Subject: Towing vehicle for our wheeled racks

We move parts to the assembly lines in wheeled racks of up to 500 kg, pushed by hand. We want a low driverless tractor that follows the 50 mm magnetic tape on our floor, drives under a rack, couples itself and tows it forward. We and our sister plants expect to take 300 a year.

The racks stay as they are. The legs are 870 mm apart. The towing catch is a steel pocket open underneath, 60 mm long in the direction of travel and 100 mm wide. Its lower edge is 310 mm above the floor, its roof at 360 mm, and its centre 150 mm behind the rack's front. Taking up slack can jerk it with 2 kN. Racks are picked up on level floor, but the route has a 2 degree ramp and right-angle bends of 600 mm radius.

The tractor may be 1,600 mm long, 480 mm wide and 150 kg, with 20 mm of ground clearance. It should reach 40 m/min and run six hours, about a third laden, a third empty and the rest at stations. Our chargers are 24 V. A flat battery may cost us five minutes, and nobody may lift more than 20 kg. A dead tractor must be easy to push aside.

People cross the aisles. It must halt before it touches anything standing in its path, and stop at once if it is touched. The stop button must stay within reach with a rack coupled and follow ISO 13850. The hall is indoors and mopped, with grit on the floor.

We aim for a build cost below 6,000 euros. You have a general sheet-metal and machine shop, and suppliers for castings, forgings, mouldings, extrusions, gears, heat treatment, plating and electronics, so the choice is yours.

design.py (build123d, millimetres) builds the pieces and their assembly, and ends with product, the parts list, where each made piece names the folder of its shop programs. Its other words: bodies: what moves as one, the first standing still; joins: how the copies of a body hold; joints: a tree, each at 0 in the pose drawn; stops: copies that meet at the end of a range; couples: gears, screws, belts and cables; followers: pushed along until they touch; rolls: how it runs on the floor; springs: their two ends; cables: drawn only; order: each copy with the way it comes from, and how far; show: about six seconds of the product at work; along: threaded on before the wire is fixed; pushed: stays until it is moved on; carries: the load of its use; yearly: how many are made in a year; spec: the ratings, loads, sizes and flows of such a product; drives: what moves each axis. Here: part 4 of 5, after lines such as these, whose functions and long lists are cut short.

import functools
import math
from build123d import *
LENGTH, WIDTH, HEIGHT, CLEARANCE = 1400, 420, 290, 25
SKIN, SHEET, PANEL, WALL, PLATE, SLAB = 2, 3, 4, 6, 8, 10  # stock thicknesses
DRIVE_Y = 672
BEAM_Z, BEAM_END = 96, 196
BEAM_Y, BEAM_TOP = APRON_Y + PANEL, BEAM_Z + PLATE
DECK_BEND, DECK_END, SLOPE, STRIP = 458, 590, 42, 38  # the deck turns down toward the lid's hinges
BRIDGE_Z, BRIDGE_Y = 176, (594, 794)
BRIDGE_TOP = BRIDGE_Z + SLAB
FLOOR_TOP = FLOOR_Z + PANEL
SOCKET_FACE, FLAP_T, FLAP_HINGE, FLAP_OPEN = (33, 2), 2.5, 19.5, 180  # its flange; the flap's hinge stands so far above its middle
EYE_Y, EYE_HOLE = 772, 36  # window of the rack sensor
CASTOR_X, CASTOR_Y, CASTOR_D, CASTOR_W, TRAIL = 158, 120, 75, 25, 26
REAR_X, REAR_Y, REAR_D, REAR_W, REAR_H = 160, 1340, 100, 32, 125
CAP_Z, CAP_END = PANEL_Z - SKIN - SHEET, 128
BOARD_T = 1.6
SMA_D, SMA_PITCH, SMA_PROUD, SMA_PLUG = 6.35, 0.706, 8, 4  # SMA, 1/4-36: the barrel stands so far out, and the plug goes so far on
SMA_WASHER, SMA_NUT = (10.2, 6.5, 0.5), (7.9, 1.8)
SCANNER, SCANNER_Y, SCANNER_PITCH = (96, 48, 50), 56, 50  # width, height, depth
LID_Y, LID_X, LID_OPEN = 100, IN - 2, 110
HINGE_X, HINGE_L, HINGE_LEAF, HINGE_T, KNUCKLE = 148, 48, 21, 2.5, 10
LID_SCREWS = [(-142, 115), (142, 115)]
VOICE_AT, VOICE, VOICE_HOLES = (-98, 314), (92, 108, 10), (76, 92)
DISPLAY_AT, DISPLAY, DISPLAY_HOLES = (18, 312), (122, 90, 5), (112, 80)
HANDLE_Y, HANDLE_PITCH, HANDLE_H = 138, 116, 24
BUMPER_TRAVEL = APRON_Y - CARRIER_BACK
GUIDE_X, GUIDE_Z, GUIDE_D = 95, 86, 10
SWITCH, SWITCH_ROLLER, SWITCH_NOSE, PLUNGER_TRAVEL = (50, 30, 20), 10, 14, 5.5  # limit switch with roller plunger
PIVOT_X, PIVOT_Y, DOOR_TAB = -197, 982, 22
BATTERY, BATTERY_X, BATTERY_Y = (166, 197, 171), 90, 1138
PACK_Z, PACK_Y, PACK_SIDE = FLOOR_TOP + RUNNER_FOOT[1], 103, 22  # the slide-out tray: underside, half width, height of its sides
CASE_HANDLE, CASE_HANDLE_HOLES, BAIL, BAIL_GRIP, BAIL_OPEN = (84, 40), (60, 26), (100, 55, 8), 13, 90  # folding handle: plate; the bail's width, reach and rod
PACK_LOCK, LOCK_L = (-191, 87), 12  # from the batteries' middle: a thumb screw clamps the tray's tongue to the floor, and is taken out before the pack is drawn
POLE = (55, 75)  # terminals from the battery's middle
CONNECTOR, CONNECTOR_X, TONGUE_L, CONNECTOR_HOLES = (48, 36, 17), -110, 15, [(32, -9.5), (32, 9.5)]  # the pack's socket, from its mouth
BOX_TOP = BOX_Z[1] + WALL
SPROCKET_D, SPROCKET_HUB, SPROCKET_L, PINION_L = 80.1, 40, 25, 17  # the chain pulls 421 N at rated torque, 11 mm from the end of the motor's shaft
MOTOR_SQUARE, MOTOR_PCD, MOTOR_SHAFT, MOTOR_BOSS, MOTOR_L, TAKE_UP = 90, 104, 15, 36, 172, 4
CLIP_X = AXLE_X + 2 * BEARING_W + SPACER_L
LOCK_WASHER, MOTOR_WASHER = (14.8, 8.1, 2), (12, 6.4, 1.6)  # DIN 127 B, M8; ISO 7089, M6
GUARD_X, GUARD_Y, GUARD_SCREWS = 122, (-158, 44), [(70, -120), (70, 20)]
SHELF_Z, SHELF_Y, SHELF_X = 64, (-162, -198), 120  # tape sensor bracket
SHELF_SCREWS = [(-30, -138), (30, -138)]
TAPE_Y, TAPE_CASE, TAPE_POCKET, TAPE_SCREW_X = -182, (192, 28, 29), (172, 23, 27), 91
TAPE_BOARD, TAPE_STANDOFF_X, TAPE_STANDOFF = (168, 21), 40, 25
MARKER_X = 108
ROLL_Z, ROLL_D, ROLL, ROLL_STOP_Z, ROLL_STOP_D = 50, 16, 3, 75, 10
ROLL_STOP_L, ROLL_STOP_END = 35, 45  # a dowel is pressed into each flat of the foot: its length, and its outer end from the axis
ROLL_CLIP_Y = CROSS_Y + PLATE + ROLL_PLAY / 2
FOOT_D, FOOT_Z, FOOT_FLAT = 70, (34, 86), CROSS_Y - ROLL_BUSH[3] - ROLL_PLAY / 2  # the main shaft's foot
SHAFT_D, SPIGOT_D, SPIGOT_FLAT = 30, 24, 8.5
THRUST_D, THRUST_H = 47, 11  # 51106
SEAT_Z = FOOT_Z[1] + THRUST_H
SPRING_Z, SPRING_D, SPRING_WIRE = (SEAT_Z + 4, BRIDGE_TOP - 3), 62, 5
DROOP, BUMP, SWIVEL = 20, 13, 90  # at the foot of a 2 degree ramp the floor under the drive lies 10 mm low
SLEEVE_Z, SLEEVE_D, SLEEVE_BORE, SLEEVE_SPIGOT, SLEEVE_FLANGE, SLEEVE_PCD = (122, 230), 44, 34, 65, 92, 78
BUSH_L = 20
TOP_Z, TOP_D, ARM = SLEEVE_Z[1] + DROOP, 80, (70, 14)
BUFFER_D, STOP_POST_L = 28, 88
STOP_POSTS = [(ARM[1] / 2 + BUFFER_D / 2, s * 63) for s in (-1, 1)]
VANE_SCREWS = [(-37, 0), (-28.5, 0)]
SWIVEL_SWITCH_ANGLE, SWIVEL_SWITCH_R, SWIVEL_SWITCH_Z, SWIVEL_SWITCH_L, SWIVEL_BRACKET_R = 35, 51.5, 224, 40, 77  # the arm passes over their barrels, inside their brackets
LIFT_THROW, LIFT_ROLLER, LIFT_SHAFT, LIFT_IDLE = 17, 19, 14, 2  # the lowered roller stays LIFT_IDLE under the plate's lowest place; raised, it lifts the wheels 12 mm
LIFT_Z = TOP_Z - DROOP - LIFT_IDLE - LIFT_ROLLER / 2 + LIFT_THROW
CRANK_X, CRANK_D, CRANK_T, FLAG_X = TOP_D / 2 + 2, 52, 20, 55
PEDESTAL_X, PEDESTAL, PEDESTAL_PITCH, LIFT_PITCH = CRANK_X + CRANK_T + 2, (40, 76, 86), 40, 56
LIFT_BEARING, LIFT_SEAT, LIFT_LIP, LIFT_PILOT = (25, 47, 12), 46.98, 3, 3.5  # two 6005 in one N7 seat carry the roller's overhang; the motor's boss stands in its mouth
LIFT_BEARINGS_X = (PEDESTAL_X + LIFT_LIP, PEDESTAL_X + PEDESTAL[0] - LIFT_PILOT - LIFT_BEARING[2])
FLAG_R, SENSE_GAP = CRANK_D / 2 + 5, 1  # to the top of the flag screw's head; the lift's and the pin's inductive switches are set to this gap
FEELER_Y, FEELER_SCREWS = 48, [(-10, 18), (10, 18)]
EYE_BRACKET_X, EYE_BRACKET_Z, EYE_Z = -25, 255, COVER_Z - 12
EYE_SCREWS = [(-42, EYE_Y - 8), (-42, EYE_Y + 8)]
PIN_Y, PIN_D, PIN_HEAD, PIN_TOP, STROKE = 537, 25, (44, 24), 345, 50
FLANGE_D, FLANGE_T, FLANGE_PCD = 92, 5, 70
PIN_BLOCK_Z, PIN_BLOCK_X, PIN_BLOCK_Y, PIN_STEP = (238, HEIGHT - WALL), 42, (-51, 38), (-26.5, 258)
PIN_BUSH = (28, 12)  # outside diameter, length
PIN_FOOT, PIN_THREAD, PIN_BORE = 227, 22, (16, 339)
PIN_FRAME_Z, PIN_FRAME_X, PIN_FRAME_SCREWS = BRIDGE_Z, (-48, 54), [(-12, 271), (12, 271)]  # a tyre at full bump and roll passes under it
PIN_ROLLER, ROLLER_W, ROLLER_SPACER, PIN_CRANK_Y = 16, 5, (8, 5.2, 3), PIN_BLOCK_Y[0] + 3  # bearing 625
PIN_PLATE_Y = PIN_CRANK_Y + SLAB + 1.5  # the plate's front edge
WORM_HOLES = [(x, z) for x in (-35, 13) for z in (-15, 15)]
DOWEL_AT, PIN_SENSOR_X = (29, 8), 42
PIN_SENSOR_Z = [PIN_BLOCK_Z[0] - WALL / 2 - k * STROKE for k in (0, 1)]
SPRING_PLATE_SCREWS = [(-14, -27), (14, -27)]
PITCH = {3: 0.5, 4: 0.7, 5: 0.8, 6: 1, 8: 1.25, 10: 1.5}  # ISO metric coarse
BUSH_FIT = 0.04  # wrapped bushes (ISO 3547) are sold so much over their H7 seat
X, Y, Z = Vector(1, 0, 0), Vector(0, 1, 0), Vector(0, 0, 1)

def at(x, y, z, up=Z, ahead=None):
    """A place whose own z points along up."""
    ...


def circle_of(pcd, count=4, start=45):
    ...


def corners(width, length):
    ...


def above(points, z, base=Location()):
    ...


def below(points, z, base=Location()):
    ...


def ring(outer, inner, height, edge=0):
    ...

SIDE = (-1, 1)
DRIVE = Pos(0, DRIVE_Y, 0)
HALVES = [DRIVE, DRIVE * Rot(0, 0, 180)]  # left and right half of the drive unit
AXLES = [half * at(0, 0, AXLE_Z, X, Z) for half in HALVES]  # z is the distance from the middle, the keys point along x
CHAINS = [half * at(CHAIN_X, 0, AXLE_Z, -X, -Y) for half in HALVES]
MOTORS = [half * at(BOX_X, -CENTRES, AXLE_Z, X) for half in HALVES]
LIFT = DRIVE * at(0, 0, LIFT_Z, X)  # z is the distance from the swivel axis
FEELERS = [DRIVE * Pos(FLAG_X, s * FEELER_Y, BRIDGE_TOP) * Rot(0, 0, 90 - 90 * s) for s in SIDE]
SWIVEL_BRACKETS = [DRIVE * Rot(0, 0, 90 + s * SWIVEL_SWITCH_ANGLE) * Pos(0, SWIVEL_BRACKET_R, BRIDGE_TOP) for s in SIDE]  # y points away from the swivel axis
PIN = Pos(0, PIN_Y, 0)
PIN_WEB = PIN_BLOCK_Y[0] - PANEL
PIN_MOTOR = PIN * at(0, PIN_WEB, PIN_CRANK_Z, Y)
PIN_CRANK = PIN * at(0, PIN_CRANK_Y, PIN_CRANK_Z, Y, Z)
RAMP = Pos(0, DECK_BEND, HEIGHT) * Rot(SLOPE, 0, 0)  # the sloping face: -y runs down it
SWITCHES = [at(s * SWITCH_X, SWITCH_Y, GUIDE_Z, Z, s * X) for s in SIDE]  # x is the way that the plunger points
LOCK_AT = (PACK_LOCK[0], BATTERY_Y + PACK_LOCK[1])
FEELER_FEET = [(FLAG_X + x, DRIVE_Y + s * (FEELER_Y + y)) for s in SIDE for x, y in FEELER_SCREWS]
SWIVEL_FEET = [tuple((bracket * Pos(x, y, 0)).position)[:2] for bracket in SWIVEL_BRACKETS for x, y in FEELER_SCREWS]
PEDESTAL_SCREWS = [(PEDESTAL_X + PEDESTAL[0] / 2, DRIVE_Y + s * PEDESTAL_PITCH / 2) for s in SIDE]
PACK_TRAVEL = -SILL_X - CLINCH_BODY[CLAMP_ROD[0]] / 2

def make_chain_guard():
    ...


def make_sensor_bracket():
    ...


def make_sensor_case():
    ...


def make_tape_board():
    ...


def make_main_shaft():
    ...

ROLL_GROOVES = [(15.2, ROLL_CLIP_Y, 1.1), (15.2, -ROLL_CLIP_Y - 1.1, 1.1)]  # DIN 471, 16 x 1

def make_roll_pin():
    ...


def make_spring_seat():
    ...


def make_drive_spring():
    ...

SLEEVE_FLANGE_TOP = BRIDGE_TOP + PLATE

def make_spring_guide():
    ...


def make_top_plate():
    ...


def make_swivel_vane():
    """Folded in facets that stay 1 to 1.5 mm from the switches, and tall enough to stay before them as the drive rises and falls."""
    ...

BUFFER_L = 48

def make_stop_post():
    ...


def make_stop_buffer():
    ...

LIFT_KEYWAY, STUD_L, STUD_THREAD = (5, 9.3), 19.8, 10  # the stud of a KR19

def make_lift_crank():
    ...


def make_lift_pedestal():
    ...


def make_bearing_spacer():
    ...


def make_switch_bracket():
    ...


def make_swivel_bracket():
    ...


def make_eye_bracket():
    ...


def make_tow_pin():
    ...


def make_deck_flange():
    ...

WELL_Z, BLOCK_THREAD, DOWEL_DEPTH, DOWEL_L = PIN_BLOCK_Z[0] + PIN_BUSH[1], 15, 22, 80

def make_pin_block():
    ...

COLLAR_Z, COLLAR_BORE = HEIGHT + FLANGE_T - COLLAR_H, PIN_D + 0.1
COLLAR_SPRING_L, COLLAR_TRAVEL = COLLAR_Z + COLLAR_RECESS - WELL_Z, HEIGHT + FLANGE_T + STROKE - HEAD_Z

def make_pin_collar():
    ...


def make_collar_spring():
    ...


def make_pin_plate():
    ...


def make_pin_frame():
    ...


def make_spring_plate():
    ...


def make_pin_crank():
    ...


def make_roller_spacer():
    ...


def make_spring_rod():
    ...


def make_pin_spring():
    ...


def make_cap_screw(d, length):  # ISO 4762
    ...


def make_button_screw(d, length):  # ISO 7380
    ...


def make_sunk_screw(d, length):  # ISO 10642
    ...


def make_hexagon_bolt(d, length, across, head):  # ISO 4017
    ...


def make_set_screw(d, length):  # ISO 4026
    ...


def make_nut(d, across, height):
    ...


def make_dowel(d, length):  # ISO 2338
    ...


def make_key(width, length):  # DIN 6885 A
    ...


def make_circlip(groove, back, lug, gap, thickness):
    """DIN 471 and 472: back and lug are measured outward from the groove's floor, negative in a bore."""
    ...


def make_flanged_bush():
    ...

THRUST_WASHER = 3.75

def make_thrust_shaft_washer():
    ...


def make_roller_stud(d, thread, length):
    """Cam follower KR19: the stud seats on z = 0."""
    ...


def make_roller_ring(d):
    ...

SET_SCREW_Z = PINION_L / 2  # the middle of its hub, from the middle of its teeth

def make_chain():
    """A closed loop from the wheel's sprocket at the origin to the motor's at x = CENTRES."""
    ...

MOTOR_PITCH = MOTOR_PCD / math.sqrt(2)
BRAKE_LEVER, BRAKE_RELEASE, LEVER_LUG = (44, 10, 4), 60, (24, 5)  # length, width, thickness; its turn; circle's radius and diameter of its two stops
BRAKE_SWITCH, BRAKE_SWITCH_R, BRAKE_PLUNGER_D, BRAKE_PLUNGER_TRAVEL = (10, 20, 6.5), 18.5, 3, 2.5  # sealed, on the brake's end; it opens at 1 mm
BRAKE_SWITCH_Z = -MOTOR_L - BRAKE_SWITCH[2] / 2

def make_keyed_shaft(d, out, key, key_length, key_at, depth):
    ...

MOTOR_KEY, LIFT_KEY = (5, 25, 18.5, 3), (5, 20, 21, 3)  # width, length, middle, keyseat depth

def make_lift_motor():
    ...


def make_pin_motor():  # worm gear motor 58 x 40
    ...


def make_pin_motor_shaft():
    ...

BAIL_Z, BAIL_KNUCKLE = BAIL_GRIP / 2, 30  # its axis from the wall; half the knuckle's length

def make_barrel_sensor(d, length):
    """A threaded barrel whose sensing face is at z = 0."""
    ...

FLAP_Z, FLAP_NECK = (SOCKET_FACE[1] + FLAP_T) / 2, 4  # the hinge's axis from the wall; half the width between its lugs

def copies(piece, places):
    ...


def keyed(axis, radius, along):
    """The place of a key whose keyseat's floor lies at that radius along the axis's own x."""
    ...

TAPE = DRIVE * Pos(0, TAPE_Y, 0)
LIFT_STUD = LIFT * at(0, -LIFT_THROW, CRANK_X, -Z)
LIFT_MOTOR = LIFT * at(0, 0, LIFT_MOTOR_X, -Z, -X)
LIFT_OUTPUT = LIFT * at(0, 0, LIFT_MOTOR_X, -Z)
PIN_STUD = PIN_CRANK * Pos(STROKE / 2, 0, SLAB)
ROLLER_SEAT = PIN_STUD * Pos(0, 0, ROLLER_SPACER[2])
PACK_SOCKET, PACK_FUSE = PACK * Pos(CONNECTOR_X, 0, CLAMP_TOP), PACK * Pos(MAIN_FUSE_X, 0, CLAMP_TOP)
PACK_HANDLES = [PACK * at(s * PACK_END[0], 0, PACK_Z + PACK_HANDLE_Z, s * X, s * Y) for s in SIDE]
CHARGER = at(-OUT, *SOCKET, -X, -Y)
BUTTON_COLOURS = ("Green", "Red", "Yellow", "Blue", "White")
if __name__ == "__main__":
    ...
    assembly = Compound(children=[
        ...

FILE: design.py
        *copies(ring(*MOTOR_WASHER), [motor * Pos(x, y, PLATE) for motor in MOTORS for x, y in circle_of(MOTOR_PCD)]),  # Motor washer
        *copies(make_hexagon_bolt(6, 20, 10, 4), [motor * Pos(x, y, PLATE + MOTOR_WASHER[2]) for motor in MOTORS for x, y in circle_of(MOTOR_PCD)]),  # Motor screw
        *copies(make_chain(), CHAINS),  # Chain
        *copies(make_chain_guard(), HALVES),  # Chain guard
        *copies(make_button_screw(5, 8), [place for half in HALVES for place in above(GUARD_SCREWS, BOX_TOP + SKIN, half)]),  # Guard screw
        # tape sensor
        DRIVE * make_sensor_bracket(),  # Sensor bracket-1
        *copies(make_button_screw(5, 8), above(SHELF_SCREWS, BOX_TOP + SHEET, DRIVE)),  # Sensor bracket screw
        *copies(ring(4.2, 3, TAPE_STANDOFF), [TAPE * at(s * TAPE_STANDOFF_X, 0, SHELF_Z + SHEET, -Z) for s in SIDE]),  # Tape standoff

        TAPE * at(0, 0, SHELF_Z + SHEET - TAPE_STANDOFF, -Z) * make_tape_board(),  # Tape board-1
        *copies(make_button_screw(3, 6), [TAPE * at(s * TAPE_STANDOFF_X, 0, SHELF_Z + SHEET - TAPE_STANDOFF - BOARD_T, -Z) for s in SIDE]),  # Tape board screw
        TAPE * Pos(0, 0, SHELF_Z) * make_sensor_case(),  # Sensor case-1
        *copies(make_button_screw(4, 10), [TAPE * Pos(s * TAPE_SCREW_X, 0, SHELF_Z + SHEET) for s in SIDE]),  # Sensor case screw
        *copies(make_barrel_sensor(12, 40), [TAPE * at(s * MARKER_X, 0, SHELF_Z - TAPE_CASE[2], -Z) for s in SIDE]),  # Marker switch
        *copies(make_nut(12, 18, 6), [TAPE * Pos(s * MARKER_X, 0, z) for z in (SHELF_Z - 6, SHELF_Z + SHEET) for s in SIDE]),  # Marker nut
        # swivel and suspension
        DRIVE * make_main_shaft(),  # Main shaft-1
        *copies(make_flanged_bush(), [half * at(0, FOOT_FLAT, ROLL_Z, Y) for half in HALVES]),  # Roll bush
        DRIVE * at(0, 0, ROLL_Z, Y) * make_roll_pin(),  # Roll pin-1
        *copies(make_circlip(ROLL_GROOVES[0][0], 2, 3.7, 3.3, 1), [half * at(0, ROLL_CLIP_Y, ROLL_Z, Y) for half in HALVES]),  # Roll pin circlip
        *copies(make_dowel(ROLL_STOP_D, ROLL_STOP_L), [half * at(0, ROLL_STOP_END, ROLL_STOP_Z, -Y) for half in HALVES]),  # Roll stop pin
        DRIVE * Pos(0, 0, FOOT_Z[1]) * make_thrust_shaft_washer(),  # Thrust bearing shaft washer-1
        DRIVE * Pos(0, 0, SEAT_Z - THRUST_WASHER) * ring(THRUST_D, SHAFT_D + 2, THRUST_WASHER),  # Thrust bearing housing washer-1
        DRIVE * Pos(0, 0, SEAT_Z) * make_spring_seat(),  # Spring seat-1
        DRIVE * Pos(0, 0, SPRING_Z[0]) * make_drive_spring(),  # Drive spring-1
        DRIVE * make_spring_guide(),  # Spring guide-1
        *copies(ring(SLEEVE_BORE + BUSH_FIT, SHAFT_D, BUSH_L, 0.5), [DRIVE * Pos(0, 0, z) for z in (SLEEVE_Z[0], SLEEVE_Z[1] - BUSH_L)]),  # Guide bush
        *copies(make_cap_screw(6, 16), above(circle_of(SLEEVE_PCD), SLEEVE_FLANGE_TOP, DRIVE)),  # Guide screw
        DRIVE * Pos(0, 0, TOP_Z) * make_top_plate(),  # Top plate-1
        DRIVE * make_swivel_vane(),  # Swivel vane-1
        *copies(make_button_screw(4, 8), below(VANE_SCREWS, TOP_Z - SKIN, DRIVE)),  # Vane screw
        *copies(make_swivel_bracket(), SWIVEL_BRACKETS),  # Swivel bracket
        *copies(make_button_screw(5, 10), above(SWIVEL_FEET, BRIDGE_TOP + SHEET)),  # Swivel bracket screw
        *copies(make_barrel_sensor(8, SWIVEL_SWITCH_L), [bracket * at(0, SWIVEL_SWITCH_R - SWIVEL_BRACKET_R, SWIVEL_SWITCH_Z - BRIDGE_TOP, -Y) for bracket in SWIVEL_BRACKETS]),  # Swivel switch
        *copies(make_nut(8, 13, 4), [bracket * at(0, y, SWIVEL_SWITCH_Z - BRIDGE_TOP, Y) for bracket in SWIVEL_BRACKETS for y in (-4, SHEET)]),  # Swivel switch nut
        *copies(make_stop_post(), above(STOP_POSTS, BRIDGE_TOP, DRIVE)),  # Stop post
        *copies(make_stop_buffer(), above(STOP_POSTS, BRIDGE_TOP + STOP_POST_L - BUFFER_L, DRIVE)),  # Stop buffer
        *copies(make_cap_screw(10, 100), above(STOP_POSTS, BRIDGE_TOP + STOP_POST_L, DRIVE)),  # Stop post screw
        # drive lift
        LIFT * Pos(0, 0, PEDESTAL_X) * make_lift_pedestal(),  # Lift pedestal-1
        *copies(make_sunk_screw(8, 25), below(PEDESTAL_SCREWS, BRIDGE_Z)),  # Pedestal screw
        *copies(ring(LIFT_BEARING[1], 32, LIFT_BEARING[2]), [LIFT * Pos(0, 0, x) for x in LIFT_BEARINGS_X]),  # Crank bearing outer ring
        *copies(ring(32, LIFT_BEARING[0], LIFT_BEARING[2]), [LIFT * Pos(0, 0, x) for x in LIFT_BEARINGS_X]),  # Crank bearing inner ring
        LIFT * Pos(0, 0, LIFT_BEARINGS_X[0] + LIFT_BEARING[2]) * make_bearing_spacer(),  # Bearing spacer-1
        LIFT_MOTOR * make_lift_motor(),  # Lift motor-1
        LIFT_OUTPUT * make_keyed_shaft(LIFT_SHAFT, 36, *LIFT_KEY),  # Lift motor shaft-1
        keyed(LIFT_OUTPUT, LIFT_SHAFT / 2 - LIFT_KEY[3], LIFT_KEY[2]) * make_key(*LIFT_KEY[:2]),  # Lift key-1
        *copies(make_cap_screw(5, 50), below(corners(LIFT_PITCH, LIFT_PITCH), PEDESTAL_X, LIFT)),  # Lift motor screw
        LIFT * make_lift_crank(),  # Lift crank-1
        LIFT * at(CRANK_D / 2, 0, FLAG_X, X) * make_cap_screw(5, 12),  # Flag screw-1
        LIFT_STUD * make_roller_stud(LIFT_ROLLER, 8, STUD_L),  # Lift roller stud-1
        LIFT_STUD * make_roller_ring(LIFT_ROLLER),  # Lift roller-1
        *copies(make_switch_bracket(), FEELERS),  # Switch bracket
        *copies(make_button_screw(5, 10), above(FEELER_FEET + EYE_SCREWS, BRIDGE_TOP + SHEET)),  # Bridge bracket screw
        *copies(make_barrel_sensor(8, 30), [feeler * at(0, FLAG_R + SENSE_GAP - FEELER_Y, LIFT_Z - BRIDGE_TOP, -Y) for feeler in FEELERS]),  # Lift switch
        *copies(make_nut(8, 13, 4), [feeler * at(0, y, LIFT_Z - BRIDGE_TOP, Y) for feeler in FEELERS for y in (-4, SHEET)]),  # Lift switch nut
        Pos(0, EYE_Y, BRIDGE_TOP) * make_eye_bracket(),  # Eye bracket-1
        Pos(0, EYE_Y, EYE_Z) * make_barrel_sensor(18, 45),  # Rack sensor-1
        *copies(make_nut(18, 24, 4), [Pos(0, EYE_Y, z) for z in (EYE_BRACKET_Z - 4, EYE_BRACKET_Z + SHEET)]),  # Rack sensor nut
        # tow pin
        PIN * make_pin_block(),  # Pin block-1
        PIN * Pos(0, 0, PIN_BLOCK_Z[0]) * ring(PIN_BUSH[0] + BUSH_FIT, PIN_D, PIN_BUSH[1], 0.4),  # Pin bush-1
        PIN * Pos(0, 0, WELL_Z) * make_collar_spring(),  # Collar spring-1
        PIN * Pos(0, 0, COLLAR_Z) * make_pin_collar(),  # Pin collar-1
        PIN * Pos(*DOWEL_AT, PIN_BLOCK_Z[0] + DOWEL_DEPTH - DOWEL_L) * make_dowel(8, DOWEL_L),  # Pin dowel-1
        PIN * make_tow_pin(),  # Tow pin-1
        PIN * Pos(0, 0, PIN_BLOCK_Z[0] - WALL) * make_pin_plate(),  # Pin plate-1
        PIN * at(0, 0, PIN_BLOCK_Z[0] - WALL, -Z) * make_nut(PIN_THREAD, 27, 5),  # Pin nut-1
        PIN * make_pin_frame(),  # Pin frame-1
        *copies(make_cap_screw(6, 16), [PIN * at(x, PIN_WEB, z, -Y) for x, z in PIN_FRAME_SCREWS]),  # Pin frame screw
        PIN * Pos(0, 0, PIN_FRAME_Z - SHEET) * make_spring_plate(),  # Spring plate-1
        *copies(make_sunk_screw(4, 8), below(SPRING_PLATE_SCREWS, PIN_FRAME_Z - SHEET, PIN)),  # Spring plate screw
        PIN * Pos(0, 0, PIN_FRAME_Z) * make_spring_rod(),  # Spring rod-1
        PIN * at(0, 0, PIN_FRAME_Z - SHEET, -Z) * make_sunk_screw(4, 10),  # Rod screw-1
        PIN * Pos(0, 0, PIN_FRAME_Z) * make_pin_spring(),  # Pin spring-1
        PIN_MOTOR * make_pin_motor(),  # Pin motor-1
        PIN_MOTOR * make_pin_motor_shaft(),  # Pin motor shaft-1
        *copies(make_button_screw(4, 8), above(WORM_HOLES, PANEL, PIN_MOTOR)),  # Pin motor screw
        PIN_CRANK * make_pin_crank(),  # Pin crank-1
        PIN_CRANK * at(0, 3 + 8, SLAB / 2, Y) * make_set_screw(5, 8),  # Crank set screw-1
        PIN_STUD * make_roller_spacer(),  # Roller spacer-1
        ROLLER_SEAT * ring(8.5, 5, ROLLER_W),  # Pin roller inner ring-1
        ROLLER_SEAT * ring(PIN_ROLLER, 8.5, ROLLER_W),  # Pin roller outer ring-1
        ROLLER_SEAT * Pos(0, 0, ROLLER_W) * make_button_screw(5, 16),  # Roller screw-1
        *copies(make_barrel_sensor(8, 30), [PIN * at(PIN_SENSOR_X, PIN_PLATE_Y - SENSE_GAP, z, Y) for z in PIN_SENSOR_Z]),  # Pin switch
        *copies(make_nut(8, 13, 4), [PIN * at(PIN_SENSOR_X, PIN_WEB, z, -Y) for z in PIN_SENSOR_Z]),  # Pin switch nut
        PIN * Pos(0, 0, HEIGHT) * make_deck_flange(),  # Deck flange-1
        *copies(make_button_screw(6, 20), above(circle_of(FLANGE_PCD), HEIGHT + FLANGE_T, PIN)),  # Flange screw
    ])


# ================================================================ parts list
CREAM, BLACK, ZINC, BLACKENED = "#e6e0d2 paint", "black paint", "zinc steel", "blackened steel"
S235, DC01, C45, FREE_CUTTING = "mild steel S235", "steel DC01", "steel C45", "free-cutting steel 11SMnPb30"
AL_BAR, AL_SHEET = "aluminium 6061-T6", "aluminium 5052-H32"

MADE = {  # count, material, finish
    "Left side plate": (1, S235, CREAM),
    "Right side plate": (1, S235, CREAM),
    "Apron": (1, S235, CREAM),
    "Castor beam": (1, S235, CREAM),
    "Nose tray": (1, S235, CREAM),
    "Shell post": (2, S235, CREAM),
    "Front deck": (1, S235, CREAM),
    "Bridge": (1, S235, CREAM),
    "Front bulkhead": (1, S235, CREAM),
    "Rear bulkhead": (1, S235, CREAM),
    "Battery floor": (1, S235, CREAM),
    "Wheel plate": (1, S235, CREAM),
    "Rear wall": (1, S235, CREAM),
    "Lintel": (2, S235, CREAM),
    "Ballast": (1, S235, BLACK),
    "Ballast spacer": (4, S235, ZINC),
    "Deck rail": (2, S235, CREAM),
    "Drive cover": (1, S235, CREAM),
    "Rear cover": (1, S235, CREAM),
    "Eye window": (1, "acrylic", "#2a0d0d plastic"),
    "Bumper carrier": (1, S235, CREAM),
    "Bumper bar": (1, "rubber EPDM", "black rubber"),
    "Bar strip": (1, DC01, CREAM),
    "Guide pin": (2, "stainless steel 303", "stainless steel"),
    "Guide block": (2, "acetal (POM)", "white plastic"),
    "Bumper spring": (2, "spring steel", ZINC),
    "Nose shell": (1, DC01, CREAM),
    "Nose cap": (1, DC01, CREAM),
    "Scanner window": (1, "acrylic", "#17141a plastic"),
    "Lamp lens": (2, "acrylic", "clear"),
    "Lamp board": (2, "FR4", "white plastic"),
    "Scanner bracket": (1, S235, ZINC),
    "Control lid": (1, DC01, CREAM),
    "Electrical plate": (1, AL_SHEET, "aluminium"),
    "Controller board": (1, "FR4", "green plastic"),
    "Tray runner": (2, "acetal (POM)", "white plastic"),
    "Battery tray": (1, S235, ZINC),
    "Battery clamp": (1, S235, ZINC),
    "Battery door": (1, S235, CREAM),
    "Pivot bush": (2, "brass C360", "brass"),
    "Box side": (2, S235, BLACK),
    "Box cross plate": (2, S235, BLACK),
    "Box top": (1, S235, BLACK),
    "Bearing housing": (2, C45, BLACKENED),
    "Wheel shaft": (2, C45, "steel"),
    "Axle spacer": (4, FREE_CUTTING, BLACKENED),
    "End washer": (3, S235, ZINC),
    "Chain guard": (2, DC01, BLACK),
    "Sensor bracket": (1, AL_SHEET, "aluminium"),
    "Sensor case": (1, AL_BAR, "aluminium"),
    "Tape board": (1, "FR4", "green plastic"),
    "Main shaft": (1, C45, "steel"),
    "Roll pin": (1, C45, "steel"),
    "Spring seat": (1, C45, BLACKENED),
    "Drive spring": (1, "spring steel", BLACKENED),
    "Spring guide": (1, C45, BLACKENED),
    "Top plate": (1, C45, BLACKENED),
    "Stop post": (2, C45, ZINC),
    "Stop buffer": (2, "rubber NBR", "black rubber"),
    "Lift pedestal": (1, AL_BAR, "aluminium"),
    "Bearing spacer": (1, FREE_CUTTING, BLACKENED),
    "Lift crank": (1, C45, BLACKENED),
    "Switch bracket": (2, S235, ZINC),
    "Eye bracket": (1, S235, ZINC),
    "Loop bracket": (1, S235, ZINC),
    "Pin block": (1, AL_BAR, "aluminium"),
    "Pin collar": (1, "acetal (POM)", "black plastic"),
    "Collar spring": (1, "stainless steel 304", "stainless steel"),
    "Tow pin": (1, "alloy steel 42CrMo4", "chrome"),
    "Pin plate": (1, C45, BLACKENED),
    "Pin frame": (1, S235, ZINC),
    "Spring plate": (1, S235, ZINC),
    "Spring rod": (1, "acetal (POM)", "white plastic"),
    "Pin spring": (1, "spring steel", ZINC),
    "Pin crank": (1, S235, ZINC),
    "Deck flange": (1, C45, BLACKENED),
    "Roller spacer": (1, FREE_CUTTING, BLACKENED),
    "Tray stop": (1, "acetal (POM)", "white plastic"),
    "Swivel vane": (1, DC01, ZINC),
    "Swivel bracket": (2, S235, ZINC),
}

STANDARD = {  # count, size; screws on the drive, lift, pin unit, bumper and castors that have no lock washer or lock nut are set with thread locker
    "Tray nut": (8, "CLINCH M4"),
    "Bulkhead nut": (4, "CLINCH M4"),
    "Ballast screw": (4, "ISO4762 M8x50"),
    "Cover nut": (4, "CLINCH M5"),
    "Rail nut": (4, "CLINCH M5"),
    "Rail screw": (4, "ISO10642 M5x10"),
    "Cover screw": (14, "ISO7380 M5x8"),
    "Castor bolt": (16, "ISO4762 M8x10"),
    "Bar screw": (5, "ISO7380 M4x10"),
    "Guide pin screw": (2, "ISO7380 M4x10"),
    "Guide block screw": (4, "ISO4762 M5x25"),
    "Switch screw": (4, "ISO4762 M4x25"),
    "Cap nut": (2, "CLINCH M4"),
    "Shell screw": (4, "ISO7380 M5x8"),
    "Lamp standoff": (4, "STANDOFF M3x10"),
    "Lamp screw": (4, "ISO7380 M3x6"),
    "Scanner screw": (2, "ISO7380 M4x10"),
    "Scanner bracket screw": (2, "ISO7380 M5x10"),
    "Deck leaf screw": (4, "ISO7380 M4x8"),
    "Lid leaf screw": (4, "ISO7380 M4x8"),
    "Lid nut": (4, "CLINCH M4"),
    "Lid screw": (2, "ISO7380 M4x8"),
    "Handle screw": (2, "ISO7380 M4x8"),
    "Panel unit screw": (8, "ISO7380 M3x6"),
    "Plate screw": (4, "ISO7380 M4x8"),
    "Board standoff": (6, "STANDOFF M3x10"),
    "Board screw": (6, "ISO7380 M3x6"),
    "Module nut": (12, "CLINCH M4"),
    "Module screw": (12, "ISO7380 M4x8"),
    "Radio screw": (2, "ISO7380 M4x10"),
    "Reader screw": (4, "ISO7380 M4x8"),
    "Clip screw": (4, "ISO7380 M5x8"),
    "Loop bracket screw": (2, "ISO7380 M5x12"),
    "Saddle screw": (4, "ISO7380 M4x8"),
    "Runner screw": (6, "ISO4762 M5x45"),
    "Tray stop screw": (2, "ISO10642 M4x10"),
    "Tray handle nut": (8, "CLINCH M5"),
    "Tray handle screw": (8, "ISO7380 M5x6"),
    "Rod nut": (1, "CLINCH M6"),
    "Clamp rod": (1, "ROD M6x190"),
    "Rod jam nut": (1, "ISO4032 M6"),
    "Clamp nut": (1, "ISO7040 M6"),
    "Terminal screw": (4, "ISO7380 M6x10"),
    "Main fuse screw": (2, "ISO7380 M3x6"),
    "Battery socket screw": (2, "ISO4762 M3x20"),
    "Bay screw": (4, "ISO7380 M4x8"),
    "Pivot screw": (2, "ISO7380 M5x12"),
    "Door stop": (1, "ISO4762 M5x6"),
    "Catch screw": (2, "ISO7380 M3x8"),
    "Housing screw": (8, "ISO10642 M6x16"),
    "Wheel bearing outer ring": (4, "BEARING 6204"),
    "Wheel bearing inner ring": (4, "BEARING 6204"),
    "End screw": (3, "ISO4762 M8x20"),
    "Sprocket set screw": (2, "ISO4026 M5x8"),
    "Motor washer": (8, "ISO7089 M6"),
    "Motor screw": (8, "ISO4017 M6x20"),
    "Guard screw": (4, "ISO7380 M5x8"),
    "Sensor bracket screw": (2, "ISO7380 M5x8"),
    "Tape standoff": (2, "STANDOFF M3x25"),
    "Tape board screw": (2, "ISO7380 M3x6"),
    "Sensor case screw": (2, "ISO7380 M4x10"),
    "Marker nut": (4, "ISO4035 M12x1"),
    "Roll stop pin": (2, "ISO2338 10x35"),
    "Guide screw": (4, "ISO4762 M6x16"),
    "Vane screw": (2, "ISO7380 M4x8"),
    "Swivel bracket screw": (4, "ISO7380 M5x10"),
    "Swivel switch nut": (4, "ISO4035 M8x1"),
    "Stop post screw": (2, "ISO4762 M10x100"),
    "Pedestal screw": (2, "ISO10642 M8x25"),
    "Crank bearing outer ring": (2, "BEARING 6005"),
    "Crank bearing inner ring": (2, "BEARING 6005"),
    "Lift motor screw": (4, "ISO4762 M5x50"),
    "Flag screw": (1, "ISO4762 M5x12"),
    "Bridge bracket screw": (6, "ISO7380 M5x10"),
    "Lift switch nut": (4, "ISO4035 M8x1"),
    "Pin dowel": (1, "ISO2338 8x80"),
    "Pin frame screw": (2, "ISO4762 M6x16"),
    "Spring plate screw": (2, "ISO10642 M4x8"),
    "Rod screw": (1, "ISO10642 M4x10"),
    "Pin motor screw": (4, "ISO7380 M4x8"),
    "Crank set screw": (1, "ISO4026 M5x8"),
    "Pin roller outer ring": (1, "BEARING 625"),
    "Pin roller inner ring": (1, "BEARING 625"),
    "Roller screw": (1, "ISO7380 M5x16"),
    "Pin switch nut": (2, "ISO4035 M8x1"),
    "Flange screw": (4, "ISO7380 M6x20"),
}


BRIGHT = ("Rail screw", "Cover screw", "Shell screw", "Deck leaf screw", "Lid leaf screw", "Lid screw", "Terminal screw")


def thread(male, d, pitch, start, end, places=((0, 0),)):
    """Threads along a piece's own z."""
    return [{"male": male, "d": d, "pitch": pitch, "from": [x, y, start], "to": [x, y, end]} for x, y in places]


def unit(count, name, material, finish, grams, threads=None, **more):
    return count, {"bought": name, "material": material, "finish": finish, "grams": grams, **({"threads": threads} if threads else {}), **more}


CASTOR = "swivel castor, top plate 77 x 67, 75 x 25 polyurethane, 96 high, 75 kg"
REAR_CASTOR = "fixed castor, top plate 100 x 85, 100 x 32 polyurethane, 150 kg"
LIMIT_SWITCH = "compact limit switch 50 x 30 x 20 with roller plunger, 2 NC with positive opening, open at 2 mm, travel 5.5 mm"
FOLDING_HANDLE = "folding case handle, bail 100 x 55 that stops at 90 degrees, plate 84 x 40 for four M5, 40 kg"
CHARGING_SOCKET = "charging socket 24 V 10 A, M24, two poles and a pilot contact that the plug opens, with self-closing flap"
BATTERY_CONNECTOR = "two-pole battery connector 24 V 50 A, "
DRIVE_WHEEL = "drive wheel 150 x 40, cast polyurethane 92 Shore A on a cast-iron centre, bore 20 H7 with keyway, 250 kg"
COMPOSITE = "mild steel strip with sintered bronze and PTFE lining"
LID_HINGE = "torque hinge 48 x 42 with stop at 110 degrees, 4 N m, for M4"
STOP_BUTTON = "emergency stop button 22 mm with yellow disc, twist release, 2 NC"
PUSH_BUTTON = "lit push button 22 mm, 24 V LED, 1 NO"
PANEL_BEACON = "LED beacon 24 V 2 W, 58 mm, for a 22 mm hole, with its nut"
PANEL_DISPLAY = "text display 24 V 3 W, RS485"
DRIVE_MOTOR = ("brushless gear motor 24 V 200 W, 90 mm flange, 30:1, 100 rpm, 16 N m, overhung load 500 N at 10 mm from the shaft's end, "
               "with Hall sensors, spring brake, and latching hand release with a monitoring switch, NC with positive opening")
LIFT_GEAR_MOTOR = "self-locking worm gear motor 24 V 40 W, 8 rpm, 24 N m"
PIN_GEAR_MOTOR = "self-locking worm gear motor 58 x 40, 24 V 20 W, 15 rpm, 5 N m"
CAM_FOLLOWER = "cam follower KR19, 19 x 11, needle bearing, stud M8"
THRUST_BEARING = "axial ball bearing 51106, greased"
SPROCKET = "sprocket 06B-1, 25 teeth, finished with keyway and a hub of 40, "
PLASTIC, GREY, RUBBER = "black plastic", "grey plastic", "black rubber"

UNITS = {
    "Castor plate": unit(2, CASTOR, ZINC, ZINC, 153),
    "Castor fork": unit(2, CASTOR, ZINC, ZINC, 194),
    "Castor wheel": unit(2, CASTOR, "polyurethane", "#4a3a34 plastic", 87),
    "Rear wheel bracket": unit(2, REAR_CASTOR, ZINC, ZINC, 334),
    "Rear wheel": unit(2, REAR_CASTOR, "polyurethane", "#4a3a34 plastic", 256),
    "Bumper switch": unit(2, LIMIT_SWITCH, "pbt", PLASTIC, 48),
    "Bumper switch plunger": unit(2, LIMIT_SWITCH, "stainless steel 304", "stainless steel", 11),
    "Aerial jack": unit(1, "SMA bulkhead jack", "brass", "brass", 4, thread(True, SMA_D, SMA_PITCH, -SKIN, SMA_PROUD)),
    "Aerial washer": unit(1, "toothed lock washer for an SMA jack, 6.5 x 10.2 x 0.5", "phosphor bronze", "brass", 0.2),
    "Aerial nut": unit(1, "panel nut 1/4-36 for an SMA jack", "brass", "brass", 0.4, thread(False, SMA_D, SMA_PITCH, 0, SMA_NUT[1])),
    "Aerial": unit(1, "whip aerial 433 MHz with elbow and SMA plug", "TPE", PLASTIC, 12, thread(False, SMA_D, SMA_PITCH, SMA_PROUD - SMA_PLUG, SMA_PROUD)),
    "Obstacle sensor": unit(1, "infrared obstacle sensor 24 V 3 W, 3 m, eight fields of a slow and a stop zone chosen by three inputs, two stop outputs that are on while the way is clear",
                            "ABS", PLASTIC, 250, thread(False, 4, PITCH[4], 0, 8, [(s * SCANNER_PITCH / 2, 0) for s in SIDE])),
    "Hinge deck leaf": unit(2, LID_HINGE, "stainless steel 304", "stainless steel", 36),
    "Hinge lid leaf": unit(2, LID_HINGE, "stainless steel 304", "stainless steel", 22),
    "Handle": unit(1, "bow handle, 116 mm centres, M4", "zinc die-cast", "chrome", 60, thread(False, 4, PITCH[4], 0, 7, [(s * HANDLE_PITCH / 2, 0) for s in SIDE])),
    "Tray handle": unit(2, FOLDING_HANDLE, "steel", ZINC, 70),
    "Tray handle bail": unit(2, FOLDING_HANDLE, "steel", ZINC, 165),
    "Stop button collar": unit(1, STOP_BUTTON, "pa6", "#e8c020 plastic", 18, thread(True, 22, 1.5, -16, 0)),
    "Stop button head": unit(1, STOP_BUTTON, "pa6", "#c81e28 plastic", 14),
    "Stop button contacts": unit(1, STOP_BUTTON, "pa6", PLASTIC, 30, thread(False, 22, 1.5, 0, -15)),
    "Button bezel": unit(5, PUSH_BUTTON, "pa6", PLASTIC, 12, thread(True, 22, 1.5, -16, 0)),
    "Button contacts": unit(5, PUSH_BUTTON, "pa6", PLASTIC, 35, thread(False, 22, 1.5, 0, -15)),
    "Green button": unit(1, PUSH_BUTTON, "PC", "#14a85a plastic", 3),
    "Red button": unit(1, PUSH_BUTTON, "PC", "#a02028 plastic", 3),
    "Yellow button": unit(1, PUSH_BUTTON, "PC", "#e8c850 plastic", 3),
    "Blue button": unit(1, PUSH_BUTTON, "PC", "#1560a8 plastic", 3),
    "White button": unit(1, PUSH_BUTTON, "PC", "white plastic", 3),
    "Beacon": unit(1, PANEL_BEACON, "PC", "#d9dcd8 plastic", 45, thread(True, 22, 1.5, -14, 0)),
    "Beacon nut": unit(1, PANEL_BEACON, "pa6", PLASTIC, 2, thread(False, 22, 1.5, 0, 5)),
    "Lift toggle": unit(1, "toggle switch 6 mm, on-off-on, 3 A", "brass", "chrome", 5, thread(True, 6, 0.75, -SKIN, 5)),
    "Toggle nut": unit(1, "panel nut M6 x 0.75", "brass", "chrome", 0.6, thread(False, 6, 0.75, 0, 2)),
    "Main switch": unit(1, "rocker switch 24 V 20 A, cut-out 42 x 22", "pa6", PLASTIC, 22),
    "Display": unit(1, PANEL_DISPLAY, "ABS", "#98938e plastic", 220, thread(False, 3, PITCH[3], 0, 4.5, corners(*DISPLAY_HOLES))),
    "Display glass": unit(1, PANEL_DISPLAY, "glass", "#aeaca2 plastic", 10),
    "Voice unit": unit(1, "voice and music sounder 24 V 5 W", "ABS", "#454855 plastic", 230, thread(False, 3, PITCH[3], 0, 4.5, corners(*VOICE_HOLES))),
    "Plate standoff": unit(4, "hexagon standoff M4 x 10, male and female", "brass", "brass", 3.5, thread(True, 4, PITCH[4], 0, -6) + thread(False, 4, PITCH[4], 10, 3)),
    "Motor driver": unit(2, "brushless motor driver 24 V, 15 A, 30 A peak, with current limit, inrush limiter, enable input and separately fed brake output", "aluminium", "#26282c paint", 420),
    "Safety relay": unit(1, "safety relay module 24 V 3 W, three two-channel inputs, an interlock input, feedback loop, two groups of 6 A contacts", "pa6", "#e8c020 plastic", 290),
    "Converter": unit(1, "DC/DC converter 18-36 V to 24 V, 2.5 A", "aluminium", "aluminium", 150),
    "Fuse block": unit(1, "blade fuse block 24 V 65 A with minus bar, 4 ways: 20, 20, 5 and 5 A", "pa6", PLASTIC, 90),
    "Contactor": unit(1, "two-pole DC contactor 24 V 40 A with mirror contact, coil 7 W", "pbt", PLASTIC, 400),
    "Radio modem": unit(1, "radio modem 433 MHz, 24 V 1 W, RS485", "aluminium", "#26282c paint", 110),
    "Tag reader": unit(1, "RFID tag reader 24 V 2 W, RS485, IP65", "ABS", "#c9c9c4 plastic", 240),
    "Duct grommet": unit(3, "rubber grommet for a 35 mm hole, 35 x 28, 3 mm panel", "rubber", RUBBER, 4, flexible=True),
    "Lead grommet": unit(5, "rubber grommet for a 12 mm hole, 12 x 8, 3 mm panel", "rubber", RUBBER, 1, flexible=True),
    "Beam grommet": unit(1, "rubber grommet for a 16 mm hole, 16 x 12, 8 mm panel", "rubber", RUBBER, 2, flexible=True),
    "Lid clip": unit(3, "self-adhesive cable clip, 8 mm", "pa6", PLASTIC, 0.9),
    "Guide washer": unit(2, "washer M4, ISO 7093, 4.3 x 12 x 1", "steel", ZINC, 0.8),
    "Loom clip": unit(4, "nylon P-clip 26 mm, for M5", "pa6", PLASTIC, 2.5),
    "Loop saddle": unit(2, "nylon cable saddle 20 mm, two holes for M4", "pa6", PLASTIC, 1.6),
    "Battery": unit(2, "gel lead-acid battery 12 V 40 Ah, M6 terminals", "ABS", "#2c2e30 plastic", 13000, thread(False, 6, PITCH[6], BATTERY[2] + 3, BATTERY[2] - 9, [(s * POLE[0], -POLE[1]) for s in SIDE])),
    "Cable lug": unit(4, "ring terminal 10 mm2, M6", "copper", "tin", 5),
    "Terminal boot": unit(4, "insulating boot for an M6 battery post", "rubber", RUBBER, 3),
    "Battery socket": unit(1, BATTERY_CONNECTOR + "socket", "PC", GREY, 35),
    "Battery plug": unit(1, BATTERY_CONNECTOR + "plug", "PC", GREY, 35),
    "Junction block": unit(1, "two-pole junction block 24 V 60 A", "pa6", GREY, 60),
    "Tray lock": unit(1, "knurled thumb screw M6 x 12, with collar, head 24 x 15", "steel", ZINC, 29, thread(True, 6, PITCH[6], 0, -LOCK_L)),
    "Main fuse": unit(1, "bolt-down fuse 40 A 32 V in its holder", "pa6", PLASTIC, 25),
    "Charge fuse": unit(1, "blade fuse 10 A 32 V in its holder", "pa6", PLASTIC, 40),
    "Charging socket": unit(1, CHARGING_SOCKET, "zinc die-cast", PLASTIC, 35, thread(True, 24, 1.5, -16, 0)),
    "Socket flap": unit(1, CHARGING_SOCKET, "pa6", PLASTIC, 2.6),
    "Socket nut": unit(1, "panel nut M24 x 1.5", "brass", "chrome", 10, thread(False, 24, 1.5, 0, 4)),
    "Flush pull": unit(1, "snap-in flush pull, cut-out 44 x 62", "ABS", PLASTIC, 14),
    "Magnetic catch": unit(1, "magnetic catch 46 x 15, 20 N", "pa6", "white plastic", 16),
    "Roll bush": unit(2, "flanged sintered bronze bush 16 x 22 x 16", "sintered bronze", "bronze", 24),
    "Guide bush": unit(2, "wrapped composite bush 30 x 34 x 20", COMPOSITE, "steel", 30),
    "Pin bush": unit(1, "wrapped composite bush 25 x 28 x 12", COMPOSITE, "steel", 11),
    "Wheel hub": unit(2, DRIVE_WHEEL, "cast iron", "#26282c paint", 1535),
    "Tyre": unit(2, DRIVE_WHEEL, "polyurethane", "#2b2626 plastic", 170),
    "Housing circlip": unit(2, "internal circlip DIN 472, 47 x 1.75", "spring steel", BLACKENED, 7, flexible=True),
    "Roll pin circlip": unit(2, "external circlip DIN 471, 16 x 1", "spring steel", BLACKENED, 0.9, flexible=True),
    "Lock washer": unit(3, "spring lock washer M8, DIN 127 B, 8.1 x 14.8 x 2", "spring steel", ZINC, 1.6),
    "Wheel key": unit(4, "parallel key DIN 6885 A, 6 x 6 x 20", C45, "steel", 5.3),
    "Motor key": unit(2, "parallel key DIN 6885 A, 5 x 5 x 25", C45, "steel", 4.7),
    "Lift key": unit(1, "parallel key DIN 6885 A, 5 x 5 x 20", C45, "steel", 3.7),
    "Wheel sprocket": unit(2, SPROCKET + "25 long, bore 20", C45, BLACKENED, 303),
    "Motor sprocket": unit(2, SPROCKET + "17 long, bore 15", C45, BLACKENED, 263, [{"male": False, "d": 5, "pitch": PITCH[5], "from": [SPROCKET_HUB / 2, 0, SET_SCREW_Z], "to": [9.8, 0, SET_SCREW_Z]}]),
    "Chain": unit(2, "roller chain 06B-1, simplex, 48 pitches", "steel", "steel", 187),
    "Drive motor": unit(2, DRIVE_MOTOR, "aluminium", "#26282c paint", 3500, thread(False, 6, PITCH[6], 0, -14, corners(MOTOR_PITCH, MOTOR_PITCH))),
    "Drive motor shaft": unit(2, DRIVE_MOTOR, "steel", "steel", 75),
    "Brake lever": unit(2, DRIVE_MOTOR, "steel", ZINC, 28),
    "Brake switch": unit(2, DRIVE_MOTOR, "pbt", PLASTIC, 2.5),
    "Brake switch plunger": unit(2, DRIVE_MOTOR, "stainless steel 304", "stainless steel", 0.5),
    "Lift motor": unit(1, LIFT_GEAR_MOTOR, "aluminium", "aluminium", 1500, thread(False, 5, PITCH[5], 0, -14, corners(LIFT_PITCH, LIFT_PITCH))),
    "Lift motor shaft": unit(1, LIFT_GEAR_MOTOR, "steel", "steel", 65),
    "Pin motor": unit(1, PIN_GEAR_MOTOR, "zinc die-cast", ZINC, 390, thread(False, 4, PITCH[4], 0, -6, WORM_HOLES)),
    "Pin motor shaft": unit(1, PIN_GEAR_MOTOR, "steel", "steel", 19),
    "Lift roller stud": unit(1, CAM_FOLLOWER, "bearing steel 100Cr6", "steel", 17, thread(True, 8, PITCH[8], STUD_THREAD - STUD_L, -STUD_L)),
    "Lift roller": unit(1, CAM_FOLLOWER, "bearing steel 100Cr6", "steel", 14),
    "Thrust bearing shaft washer": unit(1, THRUST_BEARING, "bearing steel 100Cr6", "steel", 43),
    "Thrust bearing housing washer": unit(1, THRUST_BEARING, "bearing steel 100Cr6", "steel", 26),
    "Marker switch": unit(2, "magnetic marker switch M12, 24 V, PNP", "brass", "chrome", 25, thread(True, 12, 1, -1, -40)),
    "Lift switch": unit(2, "inductive proximity switch M8, 24 V, PNP, 2 mm", "brass", "chrome", 9, thread(True, 8, 1, -1, -30)),
    "Swivel switch": unit(2, "inductive proximity switch M8, long barrel, 24 V, PNP, 2 mm", "brass", "chrome", 12, thread(True, 8, 1, -1, -SWIVEL_SWITCH_L)),
    "Pin switch": unit(2, "inductive proximity switch M8, 24 V, PNP, 2 mm", "brass", "chrome", 9, thread(True, 8, 1, -1, -30)),
    "Rack sensor": unit(1, "retro-reflective photo sensor M18, 24 V, PNP", "pbt", PLASTIC, 22, thread(True, 18, 1, -1, -45)),
    "Rack sensor nut": unit(2, "panel nut M18 x 1", "brass", "chrome", 8, thread(False, 18, 1, 0, 4)),
    "Pin nut": unit(1, "thin lock nut M22 x 1.5", "steel", ZINC, 10, thread(False, PIN_THREAD, 1.5, 0, 5)),
}
COUNT = {name: entry[0] for name, entry in {**MADE, **STANDARD, **UNITS}.items()}


def every(*names):
    """All copies of these pieces; a name that has its number stands for itself."""
    return [copy for name in names for copy in ([f"{name}-{k + 1}" for k in range(COUNT[name])] if name in COUNT else [name])]


def share(number, *names):
    """The first or the second half of the copies of these pieces."""
    return [copy for name in names for copy in every(name)[(number - 1) * COUNT[name] // 2:number * COUNT[name] // 2]]


def spot(place, *local):
    return [round(v, 3) for v in (place * Pos(*local)).position] if local else spot(place, 0, 0, 0)


def way_of(place, *local):
    return [round(v, 4) for v in (place * Pos(*local)).position - place.position]


# ================================================================ bodies and joins
HANDS = {1: "right", 2: "left"}  # of pieces that stand at -x and +x
WHEELS = {1: "left", 2: "right"}  # of the drive unit's halves
BUTTON_CAPS = [f"{colour} button" for colour in BUTTON_COLOURS]
READER_RING, *TAPE_GROMMETS, CHARGE_RING = every("Lead grommet")

BODIES = {
    "frame": ["Right side plate-1"],
    "bumper": every("Bumper carrier", "Bumper bar", "Bar strip", "Bar screw", "Guide pin", "Guide washer", "Guide pin screw"),
    "lid": every("Control lid", "Hinge lid leaf", "Lid leaf screw", "Lid nut", "Handle", "Handle screw", "Stop button collar", "Stop button head", "Stop button contacts",
                 "Button bezel", "Button contacts", *BUTTON_CAPS, "Beacon", "Beacon nut", "Lift toggle", "Toggle nut", "Main switch", "Display", "Display glass", "Voice unit", "Panel unit screw", "Lid clip"),
    "door": every("Battery door", "Flush pull"),
    "battery pack": every("Battery tray", "Tray handle", "Tray handle nut", "Tray handle screw", "Battery", "Rod nut", "Clamp rod", "Rod jam nut", "Battery clamp", "Clamp nut", "Cable lug",
                          "Terminal screw", "Terminal boot", "Main fuse", "Main fuse screw", "Battery socket", "Battery socket screw"),
    "battery plug": ["Battery plug-1"],
    "tray lock": ["Tray lock-1"],
    "socket flap": ["Socket flap-1"],
    "yoke": every("Main shaft", "Roll bush", "Roll stop pin", "Thrust bearing shaft washer", "Top plate", "Swivel vane", "Vane screw", "End washer-3", "Lock washer-3", "End screw-3"),
    "spring seat": every("Spring seat", "Thrust bearing housing washer"),
    "drive box": every("Box side", "Box cross plate", "Box top", "Roll pin", "Roll pin circlip", "Bearing housing", "Housing screw", "Wheel bearing outer ring", "Housing circlip", "Drive motor", "Brake switch",
                       "Motor washer", "Motor screw", "Chain", "Chain guard", "Guard screw", "Sensor bracket", "Sensor bracket screw", "Tape standoff", "Tape board", "Tape board screw",
                       "Sensor case", "Sensor case screw", "Marker switch", "Marker nut", *TAPE_GROMMETS, "Loop saddle-1", "Saddle screw-1", "Saddle screw-2"),
    "lift crank": every("Lift motor shaft", "Lift key", "Lift crank", "Flag screw", "Crank bearing inner ring", "Lift roller stud"),
    "lift roller": ["Lift roller-1"],
    "tow pin": every("Tow pin", "Pin plate", "Pin nut"),
    "pin collar": every("Pin collar", "Collar spring"),
    "pin crank": every("Pin motor shaft", "Pin crank", "Crank set screw", "Roller spacer", "Pin roller inner ring", "Roller screw"),
    "pin roller": ["Pin roller outer ring-1"],
}
for k, hand in HANDS.items():
    BODIES |= {f"{hand} castor": [f"Castor fork-{k}"], f"{hand} castor wheel": [f"Castor wheel-{k}"], f"{hand} rear wheel": [f"Rear wheel-{k}"],
               f"{hand} switch plunger": [f"Bumper switch plunger-{k}"], f"{hand} lid screw": [f"Lid screw-{k}"], f"{hand} tray handle": [f"Tray handle bail-{k}"]}

for k, hand in WHEELS.items():
    BODIES[f"{hand} wheel"] = share(k, "Wheel shaft", "Wheel bearing inner ring", "Axle spacer", "Wheel key", "Wheel sprocket", "Wheel hub", "Tyre") + [f"{name}-{k}" for name in ("End washer", "Lock washer", "End screw")]
    BODIES[f"{hand} motor"] = share(k, "Drive motor shaft", "Motor key", "Motor sprocket", "Sprocket set screw")
    BODIES |= {f"{hand} brake lever": [f"Brake lever-{k}"], f"{hand} brake plunger": [f"Brake switch plunger-{k}"]}


def joined(how, first, *others):
    return [[first, other, how] for other in every(*others)]


CROSS_MEMBERS = ["Apron", "Castor beam", "Nose tray", "Front deck", "Bridge", "Front bulkhead", "Rear bulkhead", "Battery floor", "Wheel plate", "Rear wall"]
JOINS = [
    *joined("weld", "Right side plate-1", *CROSS_MEMBERS, "Shell post-1", "Lintel-1"),
    *joined("weld", "Left side plate-1", *CROSS_MEMBERS, "Shell post-2", "Lintel-2"),
    *joined("weld", "Castor beam-1", "Apron", "Nose tray"),
    *joined("weld", "Battery floor-1", "Front bulkhead", "Rear bulkhead"),
    *joined("weld", "Wheel plate-1", "Rear bulkhead", "Rear wall"),
    *[join for k in HANDS for join in joined("weld", f"Lintel-{k}", "Front bulkhead", "Rear bulkhead")],
    *joined("weld", "Nose shell-1", "Nose cap"),
    *joined("weld", "Box top-1", "Box side", "Box cross plate"),
    *joined("weld", "Box side-1", "Box cross plate"),
    *joined("weld", "Box side-2", "Box cross plate"),
    *joined("glue", "Nose shell-1", "Scanner window", "Lamp lens"),
    *joined("glue", "Drive cover-1", "Eye window"),
    *joined("glue", "Bumper carrier-1", "Bumper bar"),
    *joined("glue", "Control lid-1", "Lid clip"),
    # self-clinching nuts and standoffs bite into their sheet; bushes and dowels are sold over size
    *joined("press", "Nose tray-1", "Tray nut"),
    *joined("press", "Front bulkhead-1", "Bulkhead nut"),
    *joined("press", "Nose shell-1", "Lamp standoff"),
    *joined("press", "Nose cap-1", "Cap nut"),
    *joined("press", "Control lid-1", "Lid nut"),
    *joined("press", "Electrical plate-1", "Board standoff", "Module nut"),
    *joined("press", "Sensor bracket-1", "Tape standoff"),
    *joined("press", "Spring guide-1", "Guide bush"),
    *joined("press", "Main shaft-1", "Roll bush", "Roll stop pin"),
    *joined("press", "Battery tray-1", "Rod nut", "Tray handle nut"),
    *joined("press", "Lift pedestal-1", "Crank bearing outer ring"),
    *joined("press", "Lift crank-1", "Crank bearing inner ring"),
    *joined("press", "Pin block-1", "Pin bush", "Pin dowel"),
    *joined("snap", "Control lid-1", "Main switch"),
    *joined("snap", "Battery door-1", "Flush pull"),
]
for k in WHEELS:
    JOINS += [[f"Stop post-{k}", f"Stop buffer-{k}", "glue"],
              *joined("press", f"Wheel shaft-{k}", *share(k, "Wheel bearing inner ring")), *joined("press", f"Deck rail-{k}", *share(k, "Cover nut", "Rail nut")),
              *joined("press", f"Battery-{k}", *share(k, "Terminal boot"))]


# ================================================================ joints
def joint(name, kind, on, moves, point, axis, limits=None, **more):
    return {"name": name, "type": kind, "on": on, "moves": moves, "at": list(point), "axis": list(axis), **({"range": limits} if limits else {}), **more}


UNSCREWED, UNLOCKED = 8 / PITCH[4] * 360, LOCK_L / PITCH[6] * 360
BAY_OPEN = {"door": 90, "tray lock": UNLOCKED}
JOINTS = [
    joint("bumper", "slide", "frame", "bumper", (0, BEAM_Y, GUIDE_Z), Y, [0, BUMPER_TRAVEL]),
    joint("lid", "hinge", "frame", "lid", spot(RAMP, 0, -STRIP, KNUCKLE / 2), -X, [0, LID_OPEN], holds_by=["Hinge deck leaf-1", "Hinge lid leaf-1"],
          after={f"{hand} lid screw": UNSCREWED for hand in HANDS.values()}),
    joint("door", "hinge", "frame", "door", (PIVOT_X, PIVOT_Y, FLOOR_TOP), Z, [0, 90], holds_by="hand"),  # shut, the magnetic catch holds it
    joint("tray lock", "screw", "frame", "tray lock", (*LOCK_AT, FLOOR_TOP), Z, [0, UNLOCKED], pitch=PITCH[6], comes_out=True, after={"door": 90}),
    joint("battery pack", "slide", "frame", "battery pack", (0, BATTERY_Y, PACK_Z), -X, [0, PACK_TRAVEL], after=BAY_OPEN),  # to its stop; lifted over that, it comes right out
    joint("socket flap", "hinge", "frame", "socket flap", spot(CHARGER, 0, FLAP_HINGE, FLAP_Z), Y, [0, FLAP_OPEN], holds_by="hand"),
    joint("battery plug", "slide", "battery pack", "battery plug", spot(PACK_SOCKET, 0, 0, CONNECTOR[2] / 2), -X, [0, TONGUE_L + 5], loose=True, after={"door": 90}),
    joint("drive unit", "turn-slide", "frame", "yoke", (0, DRIVE_Y, SLEEVE_Z[0]), Z, {"slide": [-DROOP, BUMP], "turn": [-SWIVEL, SWIVEL]}),
    joint("thrust bearing", "hinge", "yoke", "spring seat", (0, DRIVE_Y, SEAT_Z), Z),
    joint("drive roll", "hinge", "yoke", "drive box", (0, DRIVE_Y, ROLL_Z), Y, [-ROLL, ROLL], holds_by="load", after={"lift crank": 180}),  # in use an uneven floor rolls it, lowered
    joint("lift crank", "hinge", "frame", "lift crank", spot(LIFT, 0, 0, PEDESTAL_X), X, [0, 180]),
    joint("lift roller", "hinge", "lift crank", "lift roller", spot(LIFT_STUD, 0, 0, 6), X),
    joint("tow pin", "slide", "frame", "tow pin", (0, PIN_Y, WELL_Z), Z, [-STROKE, 0]),
    joint("pin collar", "slide", "frame", "pin collar", (0, PIN_Y, COLLAR_Z), Z, [-COLLAR_TRAVEL, 0]),
    joint("pin crank", "hinge", "frame", "pin crank", spot(PIN_MOTOR), Y, [0, 180]),
    joint("pin roller", "hinge", "pin crank", "pin roller", spot(ROLLER_SEAT, 0, 0, ROLLER_W / 2), Y),
]
for (k, hand), s, switch, screw, handle in zip(HANDS.items(), SIDE, SWITCHES, LID_SCREWS, PACK_HANDLES):
    JOINTS += [
        joint(f"{hand} castor", "hinge", "frame", f"{hand} castor", (s * CASTOR_X, CASTOR_Y, BEAM_Z), Z),
        joint(f"{hand} castor wheel", "hinge", f"{hand} castor", f"{hand} castor wheel", (s * CASTOR_X, CASTOR_Y + TRAIL, CASTOR_D / 2), X),
        joint(f"{hand} rear wheel", "hinge", "frame", f"{hand} rear wheel", (s * REAR_X, REAR_Y, REAR_D / 2), X),
        joint(f"{hand} switch plunger", "slide", "frame", f"{hand} switch plunger", spot(switch, -SWITCH_NOSE, 0, 0), -s * X, [0, PLUNGER_TRAVEL]),
        joint(f"{hand} lid screw", "screw", "frame", f"{hand} lid screw", (*screw, CAP_Z), Z, [0, UNSCREWED], pitch=PITCH[4], comes_out=True),
        joint(f"{hand} tray handle", "hinge", "battery pack", f"{hand} tray handle", spot(handle, 0, 0, BAIL_Z), -s * Y, [0, BAIL_OPEN], holds_by="hand", after={**BAY_OPEN, "battery pack": PACK_TRAVEL}),
    ]
for (k, hand), axle, motor in zip(WHEELS.items(), AXLES, MOTORS):
    JOINTS += [joint(f"{hand} wheel", "hinge", "drive box", f"{hand} wheel", spot(axle, 0, 0, CLIP_X), X),
               joint(f"{hand} motor", "hinge", "drive box", f"{hand} motor", spot(motor), X),
               joint(f"{hand} brake lever", "hinge", "drive box", f"{hand} brake lever", spot(motor, 0, 0, -MOTOR_L), way_of(motor, 0, 0, -1), [0, BRAKE_RELEASE],
                     holds_by=[f"Drive motor-{k}", f"Brake lever-{k}"]),
               joint(f"{hand} brake plunger", "slide", "drive box", f"{hand} brake plunger", spot(motor, BRAKE_SWITCH_R, 0, BRAKE_SWITCH_Z), way_of(motor, 1, 0, 0), [0, BRAKE_PLUNGER_TRAVEL])]


# ================================================================ order of assembly
def put(way, travel, *names, **more):
    return {"put": every(*names), "from": [round(v, 4) for v in way], "travel": travel, **more}


def put_along(path, *names):
    return {"put": every(*names), "path": [list(move) for move in path]}


def group(name, first, *steps):
    return {"group": name, "steps": [{"put": every(first)}, *steps]}


def axle_unit(k, out):
    """Shaft and bearings in their housing."""
    inner, outer = [[f"Wheel bearing {part} ring-{n}" for part in ("outer", "inner")] for n in (2 * k - 1, 2 * k)]
    return group(f"axle {k}", f"Bearing housing-{k}", put(out, 60, *inner), put(out, 50, f"Axle spacer-{2 * k - 1}"), put(out, 30, *outer),
                 put(out, 20, f"Housing circlip-{k}"), put(-out, 130, f"Wheel shaft-{k}"), put(out, 80, f"Axle spacer-{2 * k}"), put(Z, 20, *share(k, "Wheel key")))
